Our member workshops make ducts, flashings and trays from thin sheet, and most have neither the floor nor the power supply for two long machines.
We need one hydraulic machine that holds a segment (box and pan) folder and a sheet shear in the same frame.

1. Cut and fold standard mild steel sheet 3,000 mm long and up to 1.0 mm thick, with a strength of 400 MPa.
2. Fold to any set angle up to at least 115 degrees, even within 1 degree from end to end.
3. For boxes, the clamping edge must make up any length from 60 mm to 3,000 mm in steps of 30 mm or finer. It must open at least 125 mm, so that a finished box comes out.
4. Cut edges go straight to folding, without deburring.
5. Back stops: 10 to 450 mm for cutting, 100 to 450 mm for folding.
6. A full shear stroke, up and back, takes 12 seconds at most.
7. Both of the operator's hands hold the sheet. No working part may move unless the operator keeps a control pressed. Fingers at the feeding side must not reach the blades. Emergency stops are needed at front and back.
8. Sheets are fed standing, at heights between 700 and 1,450 mm.
9. The bay is 4,100 mm long and 1,300 mm deep, with a further 1,200 mm in front for the operator and controls.
10. Total mass is 1,700 kg at most. The machine stands on concrete and is held by M12 anchors.
11. Supply is single phase, 230 V, fused at 16 A.
12. The shops are unheated, and scale and dust are normal.
13. We expect to take 100 machines a year.

---

**Two jobs, one stroke**

The bay settles the layout first. A folder and a shear for 3 m sheet are each about 3.6 m long, so end to end they need over 7 m and I have 4.1 m. They have to be stacked. I put the folding bed on top at 1,285 mm and the shear table below it at 827 mm, between two stands 3,180 mm apart.

Now the cutting force. A parallel blade would shear the whole edge at once: 3,000 × 1.0 × 320 MPa = 960 kN. A raked blade cuts only a short triangle: 0.5 × 1.0² × 320 / tan 1.5° = 6.1 kN. A rake of 3 degrees would halve that, but the blade would then rise 162 mm over its 3,100 mm length, more than the 150 mm stroke I want for the cylinders. At 1.5 degrees it rises 81 mm.

The upper blade is fixed under the bed, and a carrier with the lower blade and the table rises to it. The cylinders then stand on the base and push straight up. Two of bore 50 and rod 28 at 100 bar push 2 × 1,963 mm² × 10 MPa = 39 kN. The cut, the carrier, the beam and the hold-down springs ask for about 14 kN together.

Clamping could have its own cylinders, but it would need a second pair of the same size. Cutting and clamping never happen together, so I use the return stroke instead. Two links join the carrier to the clamping beam. When the carrier rises the beam opens, and when it is pulled down the fingers close. The pair pulls 26.9 kN. The links act 325 mm in front of the beam's pivot and the finger tips lie at 348 mm, so the cylinders alone give 26.9 × 325 / 348 = 25 kN. The weight of carrier and beam brings it to an estimated 29 kN.

The carrier travels 131 mm in all: 17 mm to clamp and 114 mm to finish the cut. That lifts the finger tips about 147 mm.

**Swinging the apron through 130 degrees**

Folding 1.0 × 3,000 takes 400 × 1.0² / 4 × 3,000 = 300 N m. Sheet work-hardens and comes thick, so I rate the machine for 1.2 × 3,100, which gives 446 N m, and design for 650. The apron's weight adds up to 197 kg × 9.81 × 0.113 m = 218 N m.

I want the same cylinder here, so that there is one design with four to a machine. On a crank of 83.5 mm, 130 degrees uses 149.9 mm of its 150 mm stroke. A 100 mm crank would need about 180 mm. The worst lever is at the start, 23 mm, where the pair gives 39.3 × 23 = 900 N m against 870. At 130 degrees the lever is 44 mm.

In a full fold each hinge carries about 16 kN on a 20 mm pin in double shear: 16,000 / (2 × 314) = 25 MPa. Bending governs: with the middles of the ears 35.5 mm apart it comes to about 130 MPa, against 750 MPa at yield. The pins are hardened 42CrMo4 in greased bronze bushes.

**Keeping three long edges straight**

Over 3 m, every edge bows. The bed, its two 3 mm webs and the flange over the blade holder form a closed box. The beam is a triangular box behind a 20 mm plate sloping at 50 degrees. The apron is a 20 mm plate with a channel closed onto its back. Thicker plate alone would eat the mass limit, and it still couldn't be adjusted. So beam, apron and carrier each get a truss or bow with an M16 stud at mid-length, which sets the crown.

The blades are D2, 3,100 × 50 × 10, hardened, with two edges each. The gap is set to 0.07 mm by shims and 26 jack screws behind the upper blade. The carrier runs in bronze liners with 0.02 mm of play to each side, so the unloaded gap stays within 0.05 to 0.09 mm. Felt wipers keep scale out.

**Fingers and stops**

There are 28 fingers, 50.8, 76.2, 101.6 and 152.4 mm wide, which total 3,098.8 mm. These widths make up any length from 50.8 to 3,048 mm in steps of 25.4 mm. They are milled from 42CrMo4, and their noses are hardened and ground.

Both back gauges slide on pairs of 30 mm rods. The shear's rods dip by 8 degrees, so that the fence follows a sagging sheet.

**Power and control**

A pump of 3.2 ml/rev at 2,800 rpm delivers about 8.5 l/min. At 100 bar that is 1.4 kW of oil power, within a 2.2 kW single-phase motor drawing about 13 A. The carrier rises at 36 mm/s and comes down at 53. For the last 39 mm it slows to under 9 mm/s, because fingers closing on a bed are a hazard.

Three pedals on a free-standing pedestal leave both hands on the sheet, and every valve coil is fed through a pedal. A sprung hold-down lies across the front of the blades and opens less than 6 mm over the table. A hand could still reach over its 80 mm upright, so a screen of 3 mm sheet stands on it, 155 mm high. The screen laps a skirt under the apron at every height, 5 mm behind it, and the carrier rises only with the apron down.

**Making a hundred a year**

At this volume I avoid patterns and dies. Plates are laser-cut, tubes and bars are sawn, and sheet is bent on a brake. The frame, carrier, beam and apron are welded first. Then slideways, blade seats, bed and hinge bores are machined on the welded structure, because welding would pull finished faces out of line. This asks for machining stock on those faces, and for a portal mill that takes the whole length.

Cylinder parts are turned. I buy the motor, pump unit, valves, hoses, seals, rod ends, switches, pedals and electrical gear.

Assembly runs in this order:
- Weld, machine and paint the frame, then press in the bushes.
- Fit the upper blade on its shims, then the carrier, keep bars and side pads.
- Pin in the lift cylinders and fit the hold-down.
- Pin in the fold cylinders, hang the apron, then fit links, beam, setback screws and fingers.
- Add gauges, power unit, hoses, wiring and pedestal.

**Checking against the brief**

1. Capacity: met on force, with 39 kN for a 14 kN need and at least 900 N m for 870. A 650 N m fold prises the fingers up with an estimated 25 kN against about 28 kN of clamp, because the pressure switch ends the clamping just under 100 bar; the margin is thin and has to be tested.
2. Angle: met, 130 degrees. Evenness is to be tested. I estimate that the finger tips lift about 2 mm more at mid-length than at the ends until the truss is tightened. What bow the trusses of beam and apron leave under a full fold, and what that does to the angle, has to be worked out first.
3. Box lengths and opening: met, 25.4 mm steps from 50.8 mm, and 147 mm at the tips. The full opening needs the selector at shear; at fold, a switch stops the carrier before the blades cross, with the fingers only about 42 mm open.
4. Cutting without deburring: missed, by estimate. In 1.0 mm sheet the blade gap may open by 0.3 to 0.4 mm at mid-length, which raises a burr. The bow and a trial cut reduce it, but the carrier and the blade holder, which the cut pushes apart, both have to become stiffer, until 1.0 mm sheet can be folded without deburring. How much steel that takes has to be worked out; my tally leaves 160 kg for it and the rear fence.
5. Stops: met, 0 to 500 mm and 75 to 500 mm.
6. Stroke time: met by calculation. 3.6 s up, 1.7 s fast down and 4.5 s slow make 9.8 s.
7. Hold-to-run and two emergency stops: met. Front guarding: met. The hold-down closes the gap over the table, and its screen and the apron's skirt close the way over its upright to the blades. A hand laid over the upright can still be crushed: as the carrier rises, the upright's edge climbs to 1,027 mm, and the angle on the apron lies at 1,065 mm, which leaves 38 mm. A guard against this has to be worked out. Rear guarding: missed. The back of the machine is open, so it needs a fence of its own, with the rear emergency stop moved to its outside and a gate switch that stops pump and valves. The bay leaves 145 mm of depth for it; how the gauges are set and the offcuts taken out behind it has to be worked out.
8. Heights: met. The table works between 810 and 941 mm, the bed at 1,285 mm.
9. Space: met as modelled, about 3,600 × 1,155 mm, with the pedestal within 950 mm of the front, but open until the rear fence has its place in the bay.
10. Mass: met as modelled, but open until the stiffer carrier, the stiffer blade holder and the rear fence are worked out. I specify 1,540 kg net by a tally of the pieces, and the first machine goes on a scale. Four 14 mm holes take the anchors.
11. Supply: about 13 A running, by estimate; starting the motor on a 16 A fuse is to be tested.
12. Cold and dust: wipers and weekly greasing; wear and cold starts are to be tested.
13. Volume: 100 a year suits these processes. Not costed.

One more weak spot concerns short blanks. If a 1,000 mm blank takes the full clamp, I estimate 245 MPa at the notch in the bed's webs, above the 235 MPa yield of S235. So the webs are of S355, which gives 355 / 245 = 1.4 against yield; fatigue at the notch, and what a single finger puts on the webs, have still to be worked out. The operator has to turn the pressure switch down for short work, and a single finger must never take the whole clamp. But that switch sits inside the cabinet, behind a screwed cover, and the only other limit, the relief valve at 100 bar, lets the full clamp through. So a clamp pressure setting within the operator's reach has to be added.

The model that follows doesn't yet have the rear fence with its gate switch and emergency stop, the guard against crushing over the hold-down's upright, the clamp pressure setting within reach, or the stiffer carrier and blade holder, and can't be released without them.

design.py (build123d, millimetres) builds the pieces and their assembly, and ends with product, the parts list, where each made piece names the folder of its shop programs. Its other words: bodies: what moves as one, the first standing still; joins: how the copies of a body hold; joints: a tree, each at 0 in the pose drawn; stops: copies that meet at the end of a range; loops: pins that close a linkage; couples: gears, screws, belts and cables; followers: pushed along until they touch; springs: their two ends; order: each copy with the way it comes from, and how far; show: about six seconds of the product at work; stands: false if it is held, hung or bolted down; beside: lies by the product; yearly: how many are made in a year; spec: the ratings, loads, sizes and flows of such a product; drives: what moves each axis; tools: tool points with their payload; harnesses: wires and cables with their ends, holds and runs, cut to length; fills: oil, gas, sand, potting or vacuum in a vessel, not drawn. Part 1 of 7:

FILE: design.py
"""Hydraulic segment folding machine with an up-cutting shear: folds 1.2 x 3100, cuts 1.0 x 3050."""

from math import cos, degrees, hypot, radians, sin, sqrt, tan

from build123d import *


# x runs along the machine from its middle, y = 0 is the bend line. Of a pair, copy 1 is the left one.
SIDES = (-1, 1)
LEFT, RIGHT, FRONT, REAR, DOWN, UP = (-1, 0, 0), (1, 0, 0), (0, -1, 0), (0, 1, 0), (0, 0, -1), (0, 0, 1)
CUT = Mode.SUBTRACT
PITCH = {4: 0.7, 5: 0.8, 6: 1, 8: 1.25, 10: 1.5, 12: 1.75, 16: 2}
CLEAR = {4: 4.5, 5: 5.5, 6: 6.6, 8: 9, 10: 11, 12: 13.5, 16: 17.5}
SINK = 2.24  # head of a countersunk screw, in diameters
G14, G14_PITCH = 13.16, 1.337  # G1/4 oil port
FINE, NIPPLE_PITCH = 1.5, 1  # M20 x 1.5 on rods and links, M8 x 1 on nipples and plugs
CLINCH_HOLE = 6.4  # for a self-clinching nut M5
RIVET_HOLE, RIVET_HEAD = {5: 7, 8: 11}, 1  # for rivet nuts; their small countersunk heads are so much wider
PIN_PLAY = 0.04  # off each pin that runs in a reamed hole
SLING_X, SLING_D, SLING_EDGE = 1120, 30, 40  # sling holes in the heavy plates

# Stands and base
STAND_X, STAND_W, STAND_D, STAND_WALL = 1615, 50, 120, 6
STAND_IN, STAND_OUT = STAND_X - STAND_W / 2, STAND_X + STAND_W / 2
STAND_FRONT, STAND_TOP, BUTTRESS_D, BUTTRESS_WALL, BUTTRESS_TOP = 58, 1259, 180, 5, 886
STAND_Y, STAND_REAR = STAND_FRONT + STAND_D / 2, STAND_FRONT + STAND_D
BUTTRESS_Y, BUTTRESS_REAR = STAND_REAR + BUTTRESS_D / 2, STAND_REAR + BUTTRESS_D
CAP_T, CAP_INSET, CAP_CORNER, WELD_GAP = 6, 2, 10, 0.4
FOOT, FOOT_WALL, ARM_Z, PAD_T, PAD_CORNER, ANCHOR_D = 50, 4, 175, 8, 4, 14
STAND_Z = ARM_Z + FOOT / 2
TOE_Y, TOE_Z, KNEE_ANGLE = -254, 98, 56
KNEE_Y = TOE_Y + (ARM_Z - TOE_Z) / tan(radians(KNEE_ANGLE))
HEEL_X, HEEL_Y, HEEL_W, HEEL_SLOPE = 1625, 400, 80, 58
TOE_PAD, TOE_ANCHOR, HEEL_PAD = (-30, 30, -70, 40), -49, (-45, 45, -32, 75)  # from the middle of each foot's tube
HEEL_ANCHOR = 52
BASE_HALF, BASE_W, BASE_H, BASE_WALL, BASE_TOP, BASE_YS = 1650, 70, 50, 5, 75, (50, 120)
BASE_POST_Y, BASE_POST_H, POST_GUSSET_FOOT, POST_GUSSET_TOP = 92, ARM_Z - FOOT / 2 - BASE_TOP, 25, 75
BRACE_D, BRACE_WALL, BRACE_Y, BRACE_FOOT_X, BRACE_ANGLE = 38, 4, 114, 1170, 51
BRACE_L = (STAND_IN - BRACE_FOOT_X) / cos(radians(BRACE_ANGLE))
HOSE_HOLE, SLEEVE_D, SLEEVE_BORE, SLEEVE_L, SLEEVE_ROUND = (234, 620), 76, 66, 58, 3
CHUTE_HALF, CHUTE_EDGE, CHUTE_SLOPE, CHUTE_LIP, CHUTE_T, LONG_BEND = 1502, (290, 574), 30, 18, 2, 4
CHUTE_GAP, CHUTE_TOP = 2.5, 752  # its upstand laps the carrier over the whole stroke
CHUTE_RAIL, CHUTE_RAIL_WALL, CHUTE_RAIL_S = 40, 2, 210

# Shear
CUT_Y, BLADE_GAP, RAKE, BLADE_Z = 45, 0.07, 1.5, 923
BLADE_L, BLADE_H, BLADE_T, BLADE_RELIEF, BLADE_PROUD = 3100, 50, 10, 2, 3
BLADE_XS = [125 * k for k in range(-12, 13)]
BLADE_FLOAT, BLADE_SINK = 2, (14.5, 5)  # each hole is drawn out so far to both sides, for a blade grows by up to 0.1% as it is hardened; width and depth for a screw's head
JACK_XS, JACK_KEYHOLE = sorted(s * (x + 25) for s in SIDES for x in BLADE_XS if x >= 0), 8
BLADE_SLOTS = [(BLADE_XS, *BLADE_SINK), (BLADE_XS, CLEAR[8], BLADE_T), (JACK_XS, JACK_KEYHOLE, BLADE_T)]  # a key reaches the jack screws through the last
HOLDER_Y, HOLDER_T, HOLDER_TOP, FLANGE_T, FLANGE_W, FLANGE_LIP = CUT_Y + 1, 20, 132, 8, 180, 10
HOLDER_RELIEF, HOLDER_RELIEF_TOP = 1, 65  # where the lower blade passes the holder
FLANGE_BELLY, BELLY_HALF = 160, 500  # the flange is so much wider over the middle, where the blades' thrust bends it most
RIB_XS, RIB_T, RIB_W, RIB_H = [250 * k for k in range(-5, 6)], 8, 135, 120  # they tie the holder to the flange, under both webs of the bed
SHIM_T, BLADE_SHIM = 0.5, (30, 44)
UPPER_SEAT, LOWER_SEAT_HALF, SEAT_R = CUT_Y + BLADE_GAP + BLADE_T + SHIM_T - HOLDER_Y, BLADE_L / 2 + 12, 10
CARRIER_T, CARRIER_LOW, TABLE_Z, EAR_LOW, SHOE_LOW = 20, 633, 827, 686, 560
CARRIER_FRONT, CARRIER_Y = CUT_Y - CARRIER_T, CUT_Y - CARRIER_T / 2
LOWER_BLADE_Z = TABLE_Z - BLADE_H / 2
TABLE_HALF, TABLE_FRONT, TABLE_T, TABLE_EDGE = 1465, -266, 4, (6, 30)
CARRIER_RAIL, TABLE_RAIL = (60, 30, 2100), (50, 25, 2000)  # width, height and length of the two bars under the table
CARRIER_RELIEF, CARRIER_RELIEF_H = 1, 90  # where the upper blade passes the carrier's plate
BOW_Y, BOW_T, BOW_LOW, BOW_STUD_Z, BOW_HALF, BOW_KINK, BOW_CROWN = -195, 10, 745, 764, 1578, 1520, 40
BOW_SLEEVE = (17, 25, 40)  # bore, outside, length
BOW_H, BOW_BEND, TABLE_BRACKET_T = TABLE_Z - TABLE_T - BOW_LOW, 20, 6
LEG_IN, LEG_T, LEG_LOW, LEG_FRONT, LEG_REAR, LEG_SHOULDER = 1663, 40, 120, -90, 110, 20
LEG_WALL, LEG_TOP, LEG_KEYHOLE = 4, 650, 12  # a tube under a solid head
TRANSPORT_BOLT = (-40, 673)  # y and z on the inside of each leg's head
LEG_OUT, LEG_Y = LEG_IN + LEG_T, (LEG_FRONT + LEG_REAR) / 2
LEG_RAMP, FOLD_OPEN = (8, 22), 28  # the ramp has pressed the carrier's switch home after this rise, before the blades cross
WAY_W, WAY_LOW, WAY_PLAY = 40, 372, 0.02  # with this play to each side the blade gap stays within 0.05 to 0.09
LINER_T, LINER_SEAT, LINER_L, LINER_Z, LINER_HOLES = 6, 1, 250, 695, (-95, 95)
LINER_BACK = CARRIER_T / 2 - LINER_SEAT  # from the middle of the carrier's plate
WAY_FACE, KEEP_FACE = (CARRIER_Y + s * (LINER_BACK + LINER_T + WAY_PLAY) for s in (1, -1))
FELT_W, FELT_T = 7, 7  # a wiper at each end of a liner
LINER_STAGGER = 8  # front and rear screws miss each other
GREASE_Z, GREASE_D, GREASE_DEPTH = 690, 4, 1
GREASE_GROOVES = [((0, -70), (0, 70)), *(((-12, y), (12, y)) for y in (-45, 0, 45))]
CUT_RISE = 114  # from the fingers just open to the top of the stroke
KEEP_T, KEEP_BLOCK, KEEP_CLEAR, KEEP_HOLES, KEEP_SINK = 25, 60, 3, (-15, 15), (18, 11)
KEEP_ZS = (500, TABLE_Z + CUT_RISE + KEEP_CLEAR + KEEP_BLOCK / 2)
KEEP_TOP, KEEP_FRONT = KEEP_ZS[1] + KEEP_BLOCK / 2, KEEP_FACE - KEEP_T
SIDE_PAD, SIDE_PAD_T, SIDE_PAD_Y, SIDE_PAD_ZS, SIDE_PAD_HOLES, PAD_SHIM_T, SIDE_PLAY = 40, 12, 85, (140, 680), (-10, 10), 2, 0.1
SIDE_WAY_L, SIDE_WAY_RISE, SIDE_WAY_T = 172, 48, LEG_IN - PAD_SHIM_T - SIDE_PAD_T - SIDE_PLAY - STAND_OUT
HOLD_HALF, HOLD_FRONT, HOLD_W, HOLD_H, HOLD_T, HOLD_DROP, RUBBER_W, RUBBER_T = 1632, -85, 125, 80, 8, 11, 25, 6
RUBBER_YS = (HOLD_FRONT + HOLD_W, HOLD_FRONT + RUBBER_W)  # one strip grips over the lower blade, one keeps fingers out
HOLD_Z = TABLE_Z + RUBBER_T
SCREEN_Y, SCREEN_T, SCREEN_H = 5, 3, 155  # it stands on the hold-down, and laps the apron's skirt from behind at every height
HOLD_ROD_Y, HOLD_ROD_D, HOLD_STUDS, GUIDE_H, GUIDE_BORE = -27, 16, (95, 25), 16, 16.5  # on the long lower stud the nut meets the spring at its free length
HOLD_FLATS, CATCH_GROOVE, CATCH_Z, CATCH_SEAT = (8, 10), (15.2, 1.1), -4, (26, 6)  # flats at the rod's tip; a ring under its shoulder keeps it in the guide with the hold-down off
SPRING_L, SPRING_FREE, SPRING_D, SPRING_WIRE, SPRING_COILS, SPRING_SEAT = 265, 320, 34, 4, 29, (12.5, 34.5, 5)  # each presses 280 N as the cut begins, 560 at its end
SPRING_SLEEVE = (35, 38, SPRING_L + HOLD_DROP + SPRING_SEAT[2])  # bore, outside, length
HOLD_NOTCH = (STAND_IN - 2, KEEP_FRONT - 4 - HOLD_FRONT, 8)  # x, y and radius of its inner corner
GUARD_FRONT, GUARD_REAR, GUARD_TOP, GUARD_KNEE, GUARD_TIP = -72, KEEP_FACE - 4, 8, -215, (-20, -300)  # heights from the keep bar's top
GUIDE_TOP = HOLD_Z - HOLD_DROP
SPRING_TOP = GUIDE_TOP - GUIDE_H
SPRING_LOW = SPRING_TOP - SPRING_L

BED_Z, BED_BAR_W, BED_BAR_T, BED_RELIEF, BED_T, BED_FRONT, BED_REAR = 1285, 75, 20, 2, 8, 8, 210
BED_UNDER = BED_Z - BED_BAR_T - BED_T
WEB_YS, WEB_T, GUSSET_XS = (85, 200), 3, RIB_XS[::2]
FLANGE_TOP = BLADE_Z + (HOLDER_TOP + FLANGE_T) / cos(radians(RAKE))  # in the middle
GUSSET_T, GUSSET_H, GUSSET_TOE, GUSSET_SNIPE = 10, 62, 12, 8
GUSSET_TAIL_H = 100  # between the webs a gusset is so deep that it laps its diaphragm, even at the low end of the rake
DIAPHRAGM_T, DIAPHRAGM_H = 3, 145
DIAPHRAGM_XS = sorted([*(x - (GUSSET_T + DIAPHRAGM_T) / 2 for x in GUSSET_XS), *(s * (STAND_IN - DIAPHRAGM_T / 2) for s in SIDES)])
WEB_NOTCH, WEB_NOTCH_H, WEB_NOTCH_R = (-730, -270), 27, 12

# Stitch welds under the holder's flange, along the apron's angle and at the ends of the beam's plate
STITCH_L, STITCH_LEG, STITCH_TAPER = 100, 5.5, 10
FLANGE_STITCH_XS, APRON_STITCH_XS, BEAM_STITCH_S = [255 * k for k in range(-6, 7)], [296 * k for k in range(-5, 6)], 240

# Apron and hinges: y and z from the bend line
FOLD = 130
APRON_HALF, APRON_T, APRON_H, APRON_GAP, APRON_DROP = 1632, 20, 222, 0.3, 0.5
APRON_FACE = -APRON_GAP - APRON_T
SKIRT_T, SKIRT_H, SKIRT_END = 2, 83, BED_Z - APRON_H - KEEP_TOP - 6  # it leaves 25 over the risen hold-down, room for a finger, and its ends pass 6 over the keep bars
APRON_RELIEF, APRON_RELIEF_H = 1, 35  # the strip that runs past the bed bar is milled with the seats of the hinges
EDGE_HALF, EDGE_T, EDGE_SEAT, EDGE_H, EDGE_SCREW_Z, EDGE_XS = 1546, 20, 2, 63, -27, [250 * k for k in range(-6, 7)]
EDGE_FACE = APRON_FACE + EDGE_SEAT - EDGE_T  # plate and bar make a folding face 38 wide
ANGLE_HALF, ANGLE_H, ANGLE_W, ANGLE_T, ANGLE_LOW = 1530, 80, 50, 6, -220
CHANNEL_HALF, CHANNEL_W, CHANNEL_H, CHANNEL_T, CHANNEL_BEND, CHANNEL_Z = 1460, 60, 60, 4, 5, -130  # it closes a box on the apron's back
CHANNEL_CAP_T, APRON_TIE_Y, APRON_TIE_L = 8, 40, 3000  # a tie in the box draws the apron's middle away from the bed, against the truss
APRON_TRUSS_D, APRON_TRUSS_Y, APRON_TRUSS_HALF, APRON_TRUSS_SAG = 20, -50, 830, 80
TRUSS_BEND, APRON_STUD_L, BEAM_STUD_L = 100, 110, 120
LEAF_T, LEAF_SEAT, LEAF_BOLT_X, LEAF_BOLT_ZS = 20, APRON_FACE + EDGE_SEAT, 1608, (-60, -127, -194)
LEAF_FACE, DOWEL_D, DOWEL_ZS = LEAF_SEAT - LEAF_T, 10, [(a + b) / 2 for a, b in zip(LEAF_BOLT_ZS, LEAF_BOLT_ZS[1:])]
APRON_SEATS = [(-APRON_HALF, APRON_HALF, -EDGE_H, 0), (-APRON_HALF, -EDGE_HALF, -APRON_H, 0), (EDGE_HALF, APRON_HALF, -APRON_H, 0)]  # of the edge bar and the two leaves, in one plane
HINGE_D, HINGE_R, BUSH_D, BUSH_GRIP, HINGE_PLAY, NIPPLE_SEAT = 20, 24, 25, 0.05, 1, (14, 1)
SPACER_T, SPACER_LAND, HEAD_T, HEAD_LOW, HEAD_TOP, HEAD_FOOT = 10, 12, 20, -118, -23, -255
HEAD_NECK, HEAD_HEEL, HEAD_TAIL = [(160, HEAD_TOP, 30), (100, HINGE_R, 30)], 340, -55
HEAD_UNDERSIDE = [(58, -62, 20), (72, HEAD_LOW, 8), (135, HEAD_LOW, 20), (251, HEAD_FOOT, 8), (HEAD_HEEL, HEAD_FOOT, 8)]  # it clears the fold cylinder
HEAD_IN = STAND_OUT + SPACER_T
HEAD_X, HEAD_OUT = HEAD_IN + HEAD_T / 2, HEAD_IN + HEAD_T
INNER_EAR_T, OUTER_EAR_T, EAR_THROAT = 15, 12, (-42, 15)
PIN_FLAT = (10, 1)  # width and depth, for the set screw
EARS_IN, EARS_OUT = HEAD_IN - HINGE_PLAY - INNER_EAR_T, HEAD_OUT + HINGE_PLAY + OUTER_EAR_T
BRIDGE_TOP, BRIDGE_H, BRIDGE_T = -85, 45, 40
FOLD_X = 1699  # the cranks and their cylinders
CRANK_R, CRANK_START, CRANK_NOSE, CRANK_HEEL = 83.5, 24, 22, 10
CRANK_PIN = (CRANK_R * sin(radians(CRANK_START)), -CRANK_R * cos(radians(CRANK_START)))

# Angle setter, on the right hinge: angles run from the rear over the top
TRIP_T, TRIP_R, TRIP_FOOT, TRIP_BOSS, TRIP_PLAY, POINTER_R, POINTER_W, POINTER_ANGLE = 8, 52, 44, 26, 0.5, 50, 14, 68
TRIP_RAMP, TRIP_LAG, TRIP_DWELL = 20, 5, 20  # degrees of the cam: the switch trips on its ramp, the lag before its crest, and stays pressed over the dwell
DIAL_X, DIAL_T, DIAL_R, DIAL_SECTOR, SLOT_R = EARS_OUT + TRIP_PLAY + TRIP_T, 5, 46, (58, 208), 35
DIAL_SCREWS, DIAL_SPACER_D, DIAL_BOSS = [(0, 0), (0, -24)], 14, 20  # into the hinge pin and the outer ear
DIAL_TICKS = {POINTER_ANGLE + angle: DIAL_R - (4 if angle % 10 else 7) for angle in range(0, FOLD + 1, 5)}  # radius of each tick's inner end
SWITCH_T, SWITCH_W, SWITCH_L, SWITCH_REACH, SWITCH_TRAVEL, SWITCH_PRESS, SWITCH_HOLES = 16, 30, 48, 21, 5, 4, [(10, -10), (10, 10)]  # it trips at half the press
SWITCH_PLATE, SWITCH_PLATE_T = [(-17, 4, 3), (2, -16, 3), (66, -16, 3), (66, -1, 3), (18, 21, 3), (-17, 21, 3)], 10  # from the switch's head end
SWITCH_SLOTS, SWITCH_SHIFT = [(-8, 13), (57, -8)], 2.5  # each switch is set to its cam by sliding its plate so far either way
SWITCH_XS = [face + plates * SWITCH_PLATE_T + SWITCH_T / 2 for face, plates in ((HEAD_OUT, 1), (HEAD_OUT, 2), (STAND_OUT, 2))]
SWITCH_TURNS = (0, CRANK_START, 0)  # the trip arm presses the upper limit, the crank the lower, the right leg the carrier's
CARRIER_SWITCH_Z = TABLE_Z - LEG_RAMP[1] + FOLD_OPEN  # on the right stand, behind the carrier's leg
HEAD_CLIP, REAR_CLIP_Z, LEAD_CLIPS, BUTTRESS_CLIP = (295, -190), 915, [(144, z) for z in (780, 635, 490)], (208, 370)  # screws of the cable clips
CLIP_REACH, CLIP_ROOM, CLIP_T, LEADS_D, BUNDLE_D, CONDUIT_D = 16, 6.5, 0.8, 11.6, 18.7, 16.6
FEED_CLIPS, FEED_CLIP_XS, FEED_CLIP_Z = [(315, 420), (315, 275)], (1450, 1050, 650, 250, -150), 58  # down the right buttress and behind the base
STOP_CLIP_XS = (-1450, -1125, -800, -475)  # the rear stop's lead comes the same way from the left

# Clamping beam: s runs up the slope from the finger tips, n out of the fingers' face
SLOPE, SETBACK, SETBACK_RANGE, BEAM_OPEN = 50, 2, (-1, 6), 3
PIVOT_Y, PIVOT_Z, PIVOT_D, PIVOT_FLOAT = 350, 1297, 25, 1
BEAM_HALF, BEAM_LIP, BEAM_TOP, BEAM_FACE, BEAM_T, CHEEK_T = 1605, 97, 372, -12, 20, 25
BEAM_EAR = (1615, 310)  # x and s: from the cheeks' top edge the plate runs on over them
BEAM_BACK, CHEEK_OUT = BEAM_FACE - BEAM_T, BEAM_HALF + CHEEK_T
FLOOR_S, FLOOR_W, FLOOR_BELLY, FLOOR_T, STRUT_S, STRUT_T = 150, 295, 50, 8, 330, 3
BEAM_TRUSS_D, BEAM_TRUSS_HALF, BEAM_TRUSS_S, BEAM_TRUSS_RISE = 30, 1180, 356, 126
LOOP_AT, CHEEK_REAR = (-200, 42), 30  # y and z from the pivot
LOOP_D, LOOP_R, LOOP_LEG = 10, 30, 30
CHEEK_BACK, CHEEK_SLING = [(CHEEK_REAR, -33, 27), (CHEEK_REAR, 30, 15), (82, 58, 12), (82, 95, 20), (-15, 225, 20)], (-30, 190)
CHEEK_BROW = [(-192, 225, 10), (-351, 105)]
CHEEK_CHIN = [(-351, 67), (-317, 35, 3), (-350, -3, 3)]  # notched to clear the raised apron
TRUSS_BLOCK, TRUSS_BLOCK_L = 30, 50
BEAM_TRUSS_N = BEAM_BACK - BEAM_TRUSS_D / 2
FINGER_L, FINGER_T, FINGER_TAIL, FINGER_HOLE, FINGER_BORE, FINGER_SINK, GROOVE_S, CLAMP_T = 143, 25, 14, 86, 14, 8.5, 109, 12
FINGER_SEAT, CLAMP_GROOVE = (BEAM_LIP, FINGER_L + 10, -FINGER_TAIL, BEAM_FACE), (GROOVE_S - 4, GROOVE_S + 5, BEAM_BACK, BEAM_BACK + 3)  # along the beam's plate
FINGERS = {"Wide": (152.4, 10, (-40, 40)), "Medium": (101.6, 11, (-22.5, 22.5)), "Narrow": (76.2, 4, (-17, 17)), "Slim": (50.8, 3, (0,))}  # width, count, screws
CLAMP_HEEL, CLAMP_LIP = (FINGER_HOLE - 28, FINGER_HOLE - 18, BEAM_BACK, -FINGER_T), (GROOVE_S - 4, GROOVE_S + 4, BEAM_BACK, BEAM_BACK + 2.5)
FINGER_TIP, FINGER_PLAY, CLAMP_PLAY, CLAMP_L = 0.5, 0.1, 2, 75
FINGER_ROOT, LIP_BREAK = 1, 1.5  # radius in the corner of a finger's seat, and the chamfer on the beam's lip that clears it
LIP_CHAMFER = [(BEAM_LIP - 1, -FINGER_TAIL - LIP_BREAK - 1), (BEAM_LIP + LIP_BREAK + 1, 1 - FINGER_TAIL), (BEAM_LIP - 1, 1 - FINGER_TAIL)]
FINGER_ROW = sum(width * count for width, count, _ in FINGERS.values())

# Setback adjusters: y and z from the pivot
NUT_BLOCK, NUT_CORNER, NUT_FRONT, NUT_REAR, HOUSING_W, HOUSING_WALL, COLLAR_T, NUT_FLANGE = 40, 7, -20, 45, 40, 20, 8, 8
HOUSING_NOSE, SETBACK_NUT_H, SETBACK_GRIP, PIVOT_SEAT, PIVOT_BORE, NUT_FLOAT = 18, 19.6, 17, 20, 13, 0.4
NUT_INNER, NUT_SIDE, PIVOT_END = CHEEK_OUT + PIVOT_FLOAT - HEAD_X, HOUSING_W / 2 + NUT_FLOAT, BEAM_HALF - PIVOT_FLOAT
WINDOW_REAR = NUT_REAR + SETBACK_RANGE[1] + SETBACK_NUT_H
HOUSING_REAR, HOUSING_WINDOW = WINDOW_REAR + HOUSING_WALL, (NUT_FRONT + SETBACK_RANGE[0], WINDOW_REAR + 0.05, -NUT_BLOCK / 2, NUT_BLOCK / 2, NUT_CORNER - 0.5)
WHEEL_Y, WHEEL_D, WHEEL_BORE, WHEEL_SEAT, WHEEL_PIN, COLLAR_D, JOURNAL_D = HOUSING_REAR + COLLAR_T, 100, 12, 20, 9, 28, 15.94

# Links
LINK_X, LINK_Y, LINK_LOW, LINK_HIGH, LINK_D, LINK_NECKS = 1750, 30, 722, 1402, 26, (46, 54)
LINK_L = LINK_HIGH - LINK_LOW
BOX_BAR, BOX_GAP, BOX_ROOM, BOX_CORNER, BOX_END = (62, 64, 3), 28, 27, 10.5, 1773
ARM_GUSSET_L, ARM_GUSSET_T, ARM_GUSSET_Z = 150, 50, 4
LINK_BOLT_L, LINK_BOLT_THREAD, LINK_THREAD, LINK_BOLT_HEAD, BALL_W = 65, 21, 38, (27, 15), 25

# Tie-rod cylinders: z from the lower pin, pins along y, ports toward -y
BORE, ROD_D, STROKE, BARREL_D, SHUT = 50, 28, 150, 60, 507
FORK_D, FORK_END, FORK_SLOT, LUG_T, PIN_D, CLEVIS_L = 48, 48.2, 21, 20, 20, 87
FORK_DEPTH, BASE_NECK, BASE_RECESS, CLEVIS_SCREW_Z = 28, 50, (32, 2), 14 - CLEVIS_L
PIN_HEAD, PIN_END, PIN_GROOVE = 26, 4, (19, 1.3)  # the groove is DIN 471's
CUSHION_D, CUSHION_L, CUSHION_GAP = 12, 10, 0.15  # the piston's spear throttles the last oil out of the base
BURST_SEAT, BURST_L = 15, 8  # a hose burst valve lies under the elbow in each base
ROD_STUDS, ROD_FLATS = (35, 30), (24, 12)  # threads for piston and clevis; width and length of the spanner flats
ROD_SHOULDER = -CLEVIS_L - 2  # the rod is turned in its clevis to set where the stroke ends, and locked by the set screw
BARREL_LOW, SPIGOT, PISTON_L, PORT_ZS = 81, 15, 50, (65, 330)
BARREL_L, BORE_LEAD = 2 * SPIGOT + PISTON_L + STROKE, (0.8, 3)  # a 15 degree lead-in for the seals
CYL_HEAD, CYL_CORNER, CYL_HEAD_LOW, GLAND_Z, GLAND_T = 76, 5, BARREL_LOW + BARREL_L, 376, 15
GLAND_NOSE, THROAT_D, RING_GROOVE, RING_BACK = 28, 36, (45.2, 4), 6  # O-ring groove: root, width, and its middle from a spigot's tip
TIE_RODS, TIE_LOW, TIE_L, TIE_THREAD = [(x, y) for x in (-28, 28) for y in (-28, 28)], BARREL_LOW - 15, 336, 22
RING_ZS = (BARREL_LOW + SPIGOT - RING_BACK, CYL_HEAD_LOW - SPIGOT + RING_BACK, GLAND_Z - GLAND_NOSE + RING_BACK)  # base, head, gland
PISTON_Z = BARREL_LOW + SPIGOT - SHUT  # from the upper pin
PISTON_SEAL, GUIDE_RING, ROD_SEAL, WIPER = (39, BORE, 4.2), (47, BORE, 10), (ROD_D, 36, 6.3), (ROD_D, 36, 5)  # bore, outside, width
PISTON_SEAL_Z, GUIDE_RING_ZS, ROD_SEAL_Z = 23, (6, 34), -8
LIFT_X, LIFT_LOW, SOCKET_H, SOCKET_R = 1088, 112, 37, 23
LIFT_HIGH = LIFT_LOW + SHUT + STROKE - CUT_RISE
FOLD_LEAN = 40
BRACKET_D, BRACKET_FLAT, BRACKET_SEAT, BRACKET_PROUD = 70, 25, (-30, 38), 8  # the seat runs along x, from the cylinder's middle
LAP_T, LAP_W, LAP_H, LAP_NOSE, LAP_CORNER, LAP_NOSE_R = 10, 90, 200, 58, 10, 25  # the bracket's cheeks on the buttress
FOLD_BASE = (CRANK_PIN[0] + SHUT * sin(radians(FOLD_LEAN)), BED_Z + CRANK_PIN[1] - SHUT * cos(radians(FOLD_LEAN)))
BRACKET_AT = (FOLD_BASE[0] + (SOCKET_H + BRACKET_FLAT) * sin(radians(FOLD_LEAN)), FOLD_BASE[1] - (SOCKET_H + BRACKET_FLAT) * cos(radians(FOLD_LEAN)))
ELBOW_H, ELBOW_L, NIPPLE_L, FERRULE_D, FERRULE_L, HOSE_D, HOSE_PAIR_D = 47, 64, 52, 18, 32, 14, 28

# Back gauges
GAUGE_X, GAUGE_D, GAUGE_BLOCK, GAUGE_SOCKET_L, GAUGE_MOST = 700, 30, 50, 60, 500
GAUGE_ROD_D = GAUGE_D - 0.1
SLIDER_L, SLIDER_TOP, SLIDER_SPAN = 30, 42, 180  # two sliders ride on each rod; the span is over both
SLIDER_YS = [s * (SLIDER_SPAN - SLIDER_L) / 2 for s in SIDES]
GAUGE_STRAP, HANGER_BEND, FENCE_HALF, FENCE_T = (40, 10), 16, 1500, 4
STRAP_MID = SLIDER_TOP + GAUGE_STRAP[1] / 2
GRIP_D, GRIP_HALF, GRIP_CRANK, GRIP_BEND = 16, GAUGE_X - GAUGE_STRAP[0] / 2, (40, 100), 32
TICK_PITCH, TICK_DEPTHS = 10, (0.8, 0.3, 0.3, 0.3, 0.3)  # read behind the rear slider; each fifth is longer
TICKS = GAUGE_MOST // TICK_PITCH
FOLD_ROD_Y, FOLD_ROD_Z, FOLD_ROD_L, FOLD_GAUGE, FOLD_FENCE = 155, BED_UNDER - GAUGE_BLOCK / 2, 665, 480, (50, 30, FENCE_T)
FOLD_FENCE_TOP, FENCE_NOTCH = BED_Z + 13, (12, 10, 5)  # width of a notch, what is left over it, and its corners
SUPPORT_XS, SUPPORT_T, SUPPORT_REAR, SUPPORT_DROP, SUPPORT_TIP = [190 * k for k in range(-7, 8)], 6, 515, 0.5, 10
FOLD_SLIDE = FOLD_ROD_L - SLIDER_SPAN / 2 - (GAUGE_MOST - FOLD_GAUGE)  # from the rod's front end to the middle of its sliders
SHEAR_ROD_Z, SHEAR_ROD_L, SHEAR_ROD_INSET, SHEAR_GAUGE, GAUGE_DIP = 985, 745, 3, 300, 8  # the rods dip, so that the fence follows a sagging sheet
SHEAR_ROD_Y, DIP_RUN = HOLDER_Y + HOLDER_T + SHEAR_ROD_INSET, cos(radians(GAUGE_DIP))
SHEAR_SLIDE, SHEAR_TICK_PITCH = GAUGE_SOCKET_L + SLIDER_SPAN / 2 + SHEAR_GAUGE / DIP_RUN, TICK_PITCH / DIP_RUN
SHEAR_FENCE_Y, SHEAR_FENCE_Z = CUT_Y + 0.5 + SHEAR_GAUGE, CHUTE_TOP + 8 - SHEAR_GAUGE * tan(radians(GAUGE_DIP))
SHEAR_FENCE_H, SHEAR_FENCE_T, FENCE_TAPER, FENCE_CORNER = 120, 2, 1000, 10
SPINE, SPINE_Z, HANGER_Y = (50, 25, 2), 40, 38  # from the fence's face and lower edge
CLEVIS_ROOM = (54, 21, 37)  # chute and fence are notched for each lift clevis: width, depth behind the carrier, height in the fence

# Cabinet
CAB_HALF, CAB_FRONT, CAB_REAR, CAB_TOP, SHEET, TRAY_T = 394, -112, 254, 524, 2, 3
TRAY_Z = BASE_TOP + TRAY_T
LOUVRE, LOUVRE_XS, LOUVRE_ZS = (116, 25, 10), (-200, 200), [220 + 32 * k for k in range(8)]
DIAL_HOLE, DIAL_HOLE_D = (58, 254), 78
SIDE_WINDOW = (-62, 204, 14, 310, 6)  # y, height over the base, corner
TRAY_LIP, COVER_LIP = 28, 14
COVER_SCREW_XS, COVER_SCREW_Z = (-313, 0, 313), 90
TRAY_BOLTS = [(x, y) for x in (-345, 345) for y in BASE_YS]
# Power pack, from the middle of its manifold
PACK_AT, MANIFOLD_L, MANIFOLD = (DIAL_HOLE[0], 40, 200), 70, 140
MOTOR_HOLES = [(a * 57.5 / sqrt(2), b * 57.5 / sqrt(2)) for a in SIDES for b in SIDES]  # IEC 90 B14
TANK_HOLES = [(a * 59, b * 59) for a in SIDES for b in SIDES]
PACK_BOLTS = [(-20, -52), (20, -52)]
TANK_SPIGOT, TANK_RING, TANK_GROOVE = (96, 14), (91, 3), (91.4, 4)  # diameter and length; bore and cord; root and width
BLOCK_D, BLOCK_H, BLOCK_BOLTS, STATION_YS = 126, 90, [(x, z) for x in (-26, 26) for z in (-33, 12)], (40, 90)
OIL_WAY, A_LINE, B_LINE, JOG, P_GALLERY, T_GALLERY = 6, -2, -13, 22, (19, 24), (0, 12)
BLOCK_PORTS = [port for y in STATION_YS for port in ((y + JOG, A_LINE), (y, B_LINE))]  # y, z: clamp, cut, return, fold
PRESSURE_PORT, SANDWICH_H, VALVE_GRIP, RING_SEAT, KEY_Z = (STATION_YS[0], 27), 40, 42, (12.8, 1.4), -25
COMB_AT, COMB_T, COMB_H, COMB_YS, COMB_PITCH, COMB_SCREW_ZS = [(-335, 195), (285, 180)], 15, 26, (168, 190), 18, (-6.5, 6.5)  # x and z of each hose comb on the back wall
COMB_NOSE = COMB_YS[0] - 12
NG6_SCREWS = [(-21.5, 15.5), (19, 16.25), (19, -16.25), (-21.5, -15.5)]  # ISO 4401-03
NG6_PORTS = [(0, 10.4), (-8.8, 0), (8.7, 0), (0, -10.4)]  # T, A, B, P
BLOCK_PLUGS = [*(((MANIFOLD_L / 2, y + NG6_PORTS[3][1], P_GALLERY[1]), RIGHT, MANIFOLD_L / 2) for y in STATION_YS),  # mouth, way out and depth of each plugged drilling
               ((NG6_PORTS[1][0], 0, A_LINE), FRONT, BLOCK_PORTS[0][0]), ((NG6_PORTS[1][0], BLOCK_D, A_LINE), REAR, BLOCK_D - STATION_YS[1]),
               *(((x, BLOCK_D, z), REAR, 20) for x, z in (P_GALLERY, T_GALLERY))]
VALVE_PLUG, FAST_PLUG, UNLOADER_PLUG, MOTOR_LEAD, PRESSURE_SWITCH_L = (56, 84), (73, -38, 34), (-61, 119), (112, -76, 142), 75  # where their leads come out
# Electric box: x and z from the middle of its back
EBOX_AT, EBOX, EBOX_WALL, EBOX_BOSS = (-222, CAB_REAR - SHEET, 400), (330, 120, 230), 3, 17
EBOX_HOLES = [(a * 150, b * 100) for a in SIDES for b in SIDES]
LEAD_D, POWER_CABLE_D, CONTROL_CABLE_D, GLAND_GRIP = 5.6, 8.5, 12.2, 17
EARTH_STUD, FLOOR_STUD = (-130, 76), (140, 60)  # the second, by x and depth, earths the pedestal
PANEL_INSET, PANEL_CORNER, PANEL_BAY, PANEL_WAIST = 7, 6, (-88, 64, 88), (-95, 142, 98)  # the mounting plate and its cut-outs
RAILS, RAIL_L, RAIL_H, RAIL_SCREWS = {"mains": (-73, 18), "relays": (80, 48), "terminals": (80, -42)}, 152, 7.5, (-60, 60)
RELAY_W, TERMINAL_W, COIL_TERMINAL_W = 16, 4.2, 6.2
# The net on each relay's coil, then on common, break and make of its two poles
RELAYS = {"K1": ("CLAMPED", "CLOSE", "Y1", None, "FOLD", None, "LIFT"),  # ends the clamping, and permits folding
          "K2": ("FREE", "OPEN", None, "Y2", "LOWER", "CLOSE", None),  # opening locks clamping out
          "K3": ("HOME", "DOWN", "Y3", "LOWER", "CUT", None, "OPEN"),  # the carrier moves only with the apron down
          "K4": ("FOLD", "BELOW", "RISE", None, "DOWN", "CLAMP", "BACK"),  # the fold pedal locks the clamp pedal out
          "K5": ("RISE", "BELOW", None, "RISE", "LIFT", "ANGLE", "Y4")}  # drops at the set angle, until the fold pedal is let go
DIODE_NETS = ("Y1", "Y2", "Y3", "Y4")  # through its diode, each movement also feeds the unloading valve Y0
# The cores of each lead, in the order of the terminals
CONTROL_NETS = {"rear stop": ("+24V", "CLEAR", "HALT", "STOP"), "pressure": ("RUN", "CLAMPED"), "upper limit": ("RUN", "BELOW"), "lower limit": ("RUN", "HOME"),
                "carrier limit": ("CUT", "FREE", "Y1", "Y5"), "pedestal": ("CLEAR", "GND", "SAFE", "STOP", "RUN", "FOLD", "CLAMP", "CUT", "FREE", "ANGLE", "BACK")}
COIL_NETS = {f"{coil} coil": (net, "GND") for coil, net in (("clamp", "Y1"), ("cut", "Y2"), ("fast", "Y5"), ("fold", "Y4"), ("return", "Y3"), ("unloader", "Y0"))}
CONTROL_POLES = [(name, net) for name, nets in CONTROL_NETS.items() for net in nets]
# Each device's rail, and its place from the rail's middle
RAIL_XS = {"earth": ("mains", -32.5), "breaker": ("mains", -57), "starter": ("mains", -3.5), "supply": ("mains", 47.5),
           **{name: ("relays", RELAY_W * k - 56) for k, name in enumerate(RELAYS)}, "diodes": ("relays", 28), "control": ("terminals", -20), "coils": ("terminals", 55)}
# A row of screw terminals, from the middle of its device on the rail: the depth of each level, z, pitch, poles
TERMINALS = {"earth": {"in": ((20,), -43, 6, 2), "out": ((20,), 43, 6, 1)}, "breaker": {"in": ((24,), -42, 18, 2), "out": ((24,), 42, 18, 2)},
             "starter": {"in": ((36,), 39, 20, 2), "out": ((50,), -80, 20, 2), "control": ((66,), 30, 10, 3)}, "supply": {"in": ((24,), 45, 8, 2), "out": ((64,), -45, 8, 2)},
             **dict.fromkeys(RELAYS, {"coil": ((16,), 39, 7.5, 2), "contacts": ((8, 16, 24), -39, 7.5, 2)}),
             "diodes": {"in": ((16,), -37.5, 5, len(DIODE_NETS)), "out": ((16,), 37.5, 5, 1)},
             "control": {side: ((15,), z, TERMINAL_W, len(CONTROL_POLES)) for side, z in (("field", -21), ("panel", 21))},
             "coils": {side: ((30, 18), z, COIL_TERMINAL_W, len(COIL_NETS)) for side, z in (("field", 28), ("panel", -28))}}
COIL_GLANDS = {"unloader": (76, 29), "return": (70, 52), "fold": (62, 73), "fast": (86, 71), "cut": (76, 92), "clamp": (100, 90)}  # depth, z
FLOOR_GLANDS = {"rear stop": (12, 12, 32), "pressure": (12, 24, 51), "upper limit": (12, 36, 32), "lower limit": (12, 48, 51), "carrier limit": (12, 60, 32),
                "mains": (16, -136, 36), "motor": (16, -72, 42), "pedestal": (20, 90, 28)}  # thread, x, depth
ENTRIES = {**{f"{coil} coil": (12, (EBOX[0] / 2, -depth, z), RIGHT) for coil, (depth, z) in COIL_GLANDS.items()},
           **{name: (d, (x, -depth, -EBOX[2] / 2), DOWN) for name, (d, x, depth) in FLOOR_GLANDS.items()}}
FEED_HOLE, STOP_HOLE = ((EBOX_AT[0] + FLOOR_GLANDS[name][1], EBOX_AT[1] - FLOOR_GLANDS[name][2]) for name in ("mains", "rear stop"))  # in the tray, under their glands
LID_HOLES = [(a * 80, b * 108) for a in SIDES for b in SIDES]
# Main switch, outside the right buttress: its own x points up
MAIN_SWITCH_AT, MAIN_SWITCH_BOX, MAIN_SWITCH_EAR, MAIN_SWITCH_HOLES, MAIN_KNOB = (316, 605), (90, 70, 65), (116, 20, 3), (-52, 52), 10
MAIN_GLAND_L, MAIN_GLAND_Y, MAIN_GLAND_Z = 20, 17, 22
# A second stop button sits behind the left buttress
REAR_STOP_Z, REAR_STOP_BOX, REAR_STOP_EAR, REAR_STOP_HOLES, REAR_STOP_GLAND = 610, (76, 44, 45), (104, 20, 3), (-45, 45), (13.5, 14)
# Cable holds on the cabinet's back wall, x and z
CABINET_TIES = [(-126, 185, DOWN), (-21, 118, RIGHT), (137, 118, RIGHT), (-90, 268, RIGHT), (-215, 222, RIGHT)]  # and the cable's way
TIE_SPAN, CABLE_BARS, CABLE_BAR_D, CABLE_BAR_LEGS, CABLE_BAR_BEND = 14, [(90, 486, LEFT), (226, 312, UP)], 8, (95, 55), 16  # and the way that each is bent
BAR_FOOT_D, BAR_FOOT_T = 32, 3
CABLE_HOLE = (231, 132)  # y, z in the right side
WALL_CLIP = (295, CABLE_HOLE[1] - CLIP_REACH)

# Pedestal, from the front edge of its plate
PEDESTAL_AT, PEDESTAL_TURN, PLATE_W, PLATE_D, PLATE_T = (1473, -1186), -24, 410, 235, 8
PLATE_TAIL = (170, 130, 410)  # half widths at root and end, and reach, of the plate behind the pedals
POST, POST_WALL, POST_Y, PEG_Z, PEG_L, CABLE_Z, GROMMET_D, POST_CLIP_ZS = 45, 3, 254, 620, 145, 40, 25, (110, 395, 680)
PEDAL_XS, PEDAL_Y, PEDAL_HOLES, TREADLE_AT, TREADLE_PRESS = (-138, 0, 138), 12, [(-44, 24), (44, 24)], (125, 38), 8
PEG_D, PEG_NECK, PEG_GRIP_D = 18, 55, 24
TREADLE_W, PLUNGER_Y, TREADLE_SPRING_X, HOOD_PLUG = 72, 45, 23, (24, 54)
CONSOLE_HALF, CONSOLE_FRONT, CONSOLE_REAR, CONSOLE_LOW, CONSOLE_BROW, CONSOLE_CHIN, DESK_SLOPE = 135, 128, 365, 820, 945, (200, 877), 12
CONSOLE_TOP = CONSOLE_BROW + (CONSOLE_REAR - CONSOLE_FRONT) * tan(radians(DESK_SLOPE))
DESK_XS, DESK_ROWS, DEVICE_L, DEVICE_HOLE = (-80, 0, 80), (70, 175), 45, 22.5  # IEC 60947-5-1, 22 mm devices
BACK_FLANGES, CABLE_WAY, GLAND_HOLE = (24, 26), 36, 20.5
BACK_SCREWS = [(x, z) for x in (-100, 100) for z in (CONSOLE_LOW + 14, CONSOLE_TOP - 16)]
HANDLE_AT, HANDLE_SPAN, HOOD_L = (238, 910), 100, 160
CONSOLE_STUD = (-75, 325)
CONSOLE_GLAND_Y, STRIP_AT, STRIP_H, STRIP_PITCH, STRIP_ROW, STRIP_HOLES, CONSOLE_BAR = 320, (-70, 250), 20, 6, 7, (-27, 27), (280, 862)


def swung(point, centre, angle):
    """The point (y, z) turned about the centre, so that what lies in front of it rises."""
    y, z, a = point[0] - centre[0], point[1] - centre[1], radians(angle)
    return centre[0] + y * cos(a) + z * sin(a), centre[1] - y * sin(a) + z * cos(a)


LINK_SHUT = swung((LINK_Y, LINK_HIGH), (PIVOT_Y, PIVOT_Z), -BEAM_OPEN)
CLAMP_DROP = LINK_LOW - LINK_SHUT[1] + sqrt(LINK_L**2 - (LINK_SHUT[0] - LINK_Y) ** 2)  # the fingers meet the bed
CRANK_RAISED = swung(CRANK_PIN, (0, 0), FOLD)
FOLD_STROKE = hypot(CRANK_RAISED[0] - FOLD_BASE[0], BED_Z + CRANK_RAISED[1] - FOLD_BASE[1]) - SHUT
HANDLE_HOLES = [swung((HANDLE_AT[0] + s * HANDLE_SPAN / 2, HANDLE_AT[1]), HANDLE_AT, -DESK_SLOPE) for s in SIDES]
SWITCH_TIPS = [(TRIP_R, 0), swung((CRANK_PIN[0] + CRANK_NOSE, CRANK_PIN[1]), CRANK_PIN, -CRANK_START), (LEG_REAR, CARRIER_SWITCH_Z - BED_Z)]


# ---------------------------------------------------------------- sketches and features


def outline(points):
    """A face through the points; a third number rounds that corner."""
    corners, turns = [Vector(*p[:2]) for p in points], []
    for k, (point, corner) in enumerate(zip(points, corners)):
        if len(point) == 2 or not point[2]:
            turns.append([corner])
            continue
        back, on = (corners[k - 1] - corner).normalized(), (corners[(k + 1) % len(corners)] - corner).normalized()
        half, r = radians(back.get_angle(on)) / 2, point[2]
        turns.append([corner + back * (r / tan(half)), corner + (back + on).normalized() * (r / sin(half) - r), corner + on * (r / tan(half))])
    edges = []
    for turn, following in zip(turns, turns[1:] + turns[:1]):
        if len(turn) == 3:
            edges.append(Edge.make_three_point_arc(*turn))
        if (following[0] - turn[-1]).length > 1e-6:
            edges.append(Edge.make_line(turn[-1], following[0]))
    return Face(Wire(edges))


def rect(u0, u1, v0, v1, r=0):
    return outline([(u0, v0, r), (u1, v0, r), (u1, v1, r), (u0, v1, r)])


def centred(w, h, r=0):
    return rect(-w / 2, w / 2, -h / 2, h / 2, r)


def disc(d, u=0, v=0):
    return Face(Wire.make_circle(d / 2, Plane((u, v, 0))))


def oblong(d, shift, u=0, v=0):
    """A hole drawn out along u, so far to each side."""
    return Pos(u, v) * centred(d + 2 * shift, d, d / 2)


def bellied(half, width, belly):
    """A long plate with one straight edge; the other stands out further over the middle."""
    end = [(half, 0), (half, width), (BELLY_HALF, width + belly)]
    return outline([(s * x, y) for s in (1, -1) for x, y in end[::s]])


def hexagon(flats):
    return outline([(flats / sqrt(3) * cos(radians(a)), flats / sqrt(3) * sin(radians(a))) for a in range(0, 360, 60)])


def box_section(w, h, wall):
    return Face(centred(w, h, 2 * wall).outer_wire(), [centred(w - 2 * wall, h - 2 * wall, wall).outer_wire()])


def angle_section(w, h, wall):
    return outline([(0, 0), (w, 0), (w, wall), (wall, wall), (wall, h), (0, h)])


def folded(line, t, r):
    """The section of sheet t thick along its middle line, bent at inner radius r."""
    points = [Vector(*p) for p in line]
    ways = [(b - a).normalized() for a, b in zip(points, points[1:])]
    skins = {1: [], -1: []}
    for point, before, after in zip(points, ways[:1] + ways, ways + ways[-1:]):
        across = Vector(0, 0, 1).cross(before + after) * (t / 2 / (1 + before.dot(after)))
        turn = before.cross(after).Z
        for side, skin in skins.items():
            corner = point + across * side
            skin.append((corner.X, corner.Y, 0 if abs(turn) < 1e-9 else r if turn * side > 0 else r + t))
    return outline(skins[-1] + skins[1][::-1])


def prism(sketch, axis, start, end, mode=Mode.ADD):
    """Extrudes the sketch along an axis. It is drawn in (y, z) for x, in (x, z) for y, in (x, y) for z."""
    plane = {"x": Plane.YZ.offset(start), "y": Plane.XZ.offset(-end), "z": Plane.XY.offset(start)}[axis]
    extrude(plane * sketch, amount=end - start, dir=plane.z_dir, mode=mode)


def slab(sketch, axis, thickness, mode=Mode.ADD):
    prism(sketch, axis, -thickness / 2, thickness / 2, mode)


def turned(profile, mode=Mode.ADD):
    """Revolves the (radius, z) profile about z."""
    revolve(Plane.XZ * outline(profile), Axis.Z, mode=mode)


def at(place, along=UP, across=None):
    """The place of a copy whose z points along, and whose x points across."""
    return Location(Plane(place, x_dir=across, z_dir=along))


def drill(places, along, d, depth, bore=None, sink=None, blind=False):
    """Holes from the places; bore is a counterbore (d, depth), sink a countersink's diameter; a blind hole ends in the drill's point."""
    mouth = [(bore[0] / 2, 0), (bore[0] / 2, bore[1]), (d / 2, bore[1])] if bore else [(sink / 2, 0), (d / 2, (sink - d) / 2)] if sink else [(d / 2, 0)]
    tool = Solid.revolve(Plane.XZ * outline([(0, 0), *mouth, (d / 2, depth), (0, depth + 0.3 * d * blind)]), 360, Axis.Z)
    add([at(place, along) * tool for place in places], mode=CUT)


def tap(places, along, d, depth, pitch=None):
    """Blind threads from the places; the core hole runs two pitches further."""
    pitch = pitch or PITCH[d]
    drill(places, along, round(d - pitch, 1), depth + 2 * pitch, bore=(d, depth), blind=True)


def stud(d, pitch, tip, shoulder):
    """The profile of a threaded end, from the axis at its chamfered tip to the DIN 76 relief at its shoulder."""
    way, r = (1 if shoulder > tip else -1), d / 2
    root, relief = r - round(0.75 * pitch, 1), shoulder - way * round(2 * pitch)
    return [(0, tip), (root, tip), (r, tip + way * (r - root)), (r, relief), (root, relief), (root, shoulder)]


def mitred(section, length, start, end):
    """A sawn length along z; each end slopes by its angle, rising toward +y."""
    prism(section, "z", -100, length + 100)
    low, high = 60 * tan(radians(start)), 60 * tan(radians(end))
    slab(outline([(-60, -low), (60, low), (60, -300), (-60, -300)]), "x", 200, CUT)
    slab(outline([(-60, length - high), (60, length + high), (60, length + 300), (-60, length + 300)]), "x", 200, CUT)

def bent_rod(points, d, radius, mode=Mode.ADD):
    """Round bar along the points, bent at the radius."""
    with BuildLine() as path:
        FilletPolyline(*points, radius=radius)
    wire = path.wire()
    sweep(Plane(wire @ 0, z_dir=wire % 0) * disc(d), wire, mode=mode)


def truss_seat(half, rise, d):
    """How far from a truss's chord the end of its M16 stud meets the inside of the bend."""
    return rise - TRUSS_BEND * hypot(half, rise) / half + sqrt((TRUSS_BEND - d / 2) ** 2 - 8**2)


# ---------------------------------------------------------------- frame


def make_stand():
    with BuildPart() as p:
        prism(box_section(STAND_W, STAND_D, STAND_WALL), "z", 0, STAND_TOP - STAND_Z)
        drill([(-STAND_W / 2, y - STAND_Y, z - STAND_Z) for y, z in LEAD_CLIPS], RIGHT, 5, STAND_WALL)
        drill([(0, STAND_D / 2, REAR_CLIP_Z - STAND_Z)], FRONT, 5, STAND_WALL)
        drill([(0, -STAND_D / 2, z + k - STAND_Z) for z in KEEP_ZS for k in KEEP_HOLES], REAR, 10, STAND_WALL)  # tapped in line with the slideway
    return p.part


def make_buttress():
    """Backs the stand up to the shear's throat, and takes the fold cylinder's thrust."""
    with BuildPart() as p:
        prism(box_section(STAND_W, BUTTRESS_D, BUTTRESS_WALL), "z", 0, BUTTRESS_TOP - STAND_Z)
        screws = [BUTTRESS_CLIP, *FEED_CLIPS, *((MAIN_SWITCH_AT[0], MAIN_SWITCH_AT[1] + z) for z in MAIN_SWITCH_HOLES)]
        for places, d in (([HOSE_HOLE], SLEEVE_D + WELD_GAP), (screws, 5)):
            drill([(-STAND_W / 2, y - BUTTRESS_Y, z - STAND_Z) for y, z in places], RIGHT, d, STAND_W)
        drill([(0, BUTTRESS_D / 2, REAR_STOP_Z + z - STAND_Z) for z in REAR_STOP_HOLES], FRONT, 5, BUTTRESS_WALL)
    return p.part


def cap(w, h, thickness=CAP_T):
    """Closes the end of a tube."""
    with BuildPart() as p:
        prism(centred(w - 2 * CAP_INSET, h - 2 * CAP_INSET, CAP_CORNER), "z", 0, thickness)
    return p.part


def make_stand_cap():
    return cap(STAND_W, STAND_D)


def make_buttress_cap():
    return cap(STAND_W, BUTTRESS_D)


def make_base_cap():
    return cap(BASE_H, len(BASE_YS) * BASE_W, FOOT_WALL)


def make_hose_sleeve():
    """Leads the fold hoses through the buttress."""
    with BuildPart() as p:
        r, half = SLEEVE_D / 2, SLEEVE_L / 2
        turned([(SLEEVE_BORE / 2, -half, SLEEVE_ROUND), (r, -half), (r, half), (SLEEVE_BORE / 2, half, SLEEVE_ROUND)])
    return p.part


def make_foot_arm():
    with BuildPart() as p:
        mitred(box_section(FOOT, FOOT, FOOT_WALL), HEEL_Y - KNEE_Y, KNEE_ANGLE / 2, 0)
    return p.part


def make_foot_knee():
    with BuildPart() as p:
        mitred(box_section(FOOT, FOOT, FOOT_WALL), hypot(KNEE_Y - TOE_Y, ARM_Z - TOE_Z), (90 - KNEE_ANGLE) / 2, -KNEE_ANGLE / 2)
    return p.part


def make_foot_toe():
    with BuildPart() as p:
        mitred(box_section(FOOT, FOOT, FOOT_WALL), TOE_Z - PAD_T, 0, -(90 - KNEE_ANGLE) / 2)
    return p.part


def make_toe_pad():
    with BuildPart() as p:
        prism(rect(*TOE_PAD, PAD_CORNER), "z", 0, PAD_T)
        drill([(0, TOE_ANCHOR, 0)], UP, ANCHOR_D, PAD_T)  # M12 foundation bolt
    return p.part


def make_heel():
    with BuildPart() as p:
        mitred(box_section(HEEL_W, FOOT, FOOT_WALL), STAND_Z - PAD_T - FOOT / 2 * tan(radians(HEEL_SLOPE)), 0, -HEEL_SLOPE)
    return p.part


def make_heel_cap():
    with BuildPart() as p:
        prism(rect(1 - HEEL_W / 2, HEEL_W / 2 - 1, 2, FOOT / cos(radians(HEEL_SLOPE)) - 2, 8), "z", 0, FOOT_WALL)
    return p.part


def make_heel_pad():
    with BuildPart() as p:
        prism(rect(*HEEL_PAD, PAD_CORNER), "z", 0, PAD_T)
        drill([(0, HEEL_ANCHOR, 0)], UP, ANCHOR_D, PAD_T)  # M12 foundation bolt
    return p.part


def make_base_tube():
    with BuildPart() as p:
        slab(box_section(BASE_W, BASE_H, BASE_WALL), "x", 2 * BASE_HALF)
        drill([(x, 0, BASE_H / 2) for x, y in TRAY_BOLTS if y == BASE_YS[0]], DOWN, RIVET_HOLE[8], BASE_WALL, sink=RIVET_HOLE[8] + RIVET_HEAD)
        drill([(x, BASE_W / 2, FEED_CLIP_Z + BASE_H / 2 - BASE_TOP) for x in FEED_CLIP_XS + STOP_CLIP_XS], FRONT, 5, BASE_WALL)
    return p.part


def make_base_post():
    with BuildPart() as p:
        prism(box_section(BASE_H, BASE_W, BASE_WALL), "z", 0, BASE_POST_H)
    return p.part


def make_post_gusset():
    """Stands behind the base post, under the foot arm."""
    with BuildPart() as p:
        slab(outline([(0, 0), (POST_GUSSET_FOOT, 0), (POST_GUSSET_TOP, BASE_POST_H), (0, BASE_POST_H)]), "x", GUSSET_T)
    return p.part


def make_diagonal_brace():
    with BuildPart() as p:
        mitred(disc(BRACE_D) - disc(BRACE_D - 2 * BRACE_WALL), BRACE_L, BRACE_ANGLE - 90, BRACE_ANGLE)
    return p.part


def make_cylinder_socket():
    with BuildPart() as p:
        r = SOCKET_R
        slab(outline([(-r, -SOCKET_H), (r, -SOCKET_H), (r, r, r), (-r, r, r)]), "y", LUG_T)
        drill([(0, -LUG_T / 2, 0)], REAR, BUSH_D, LUG_T)
    return p.part
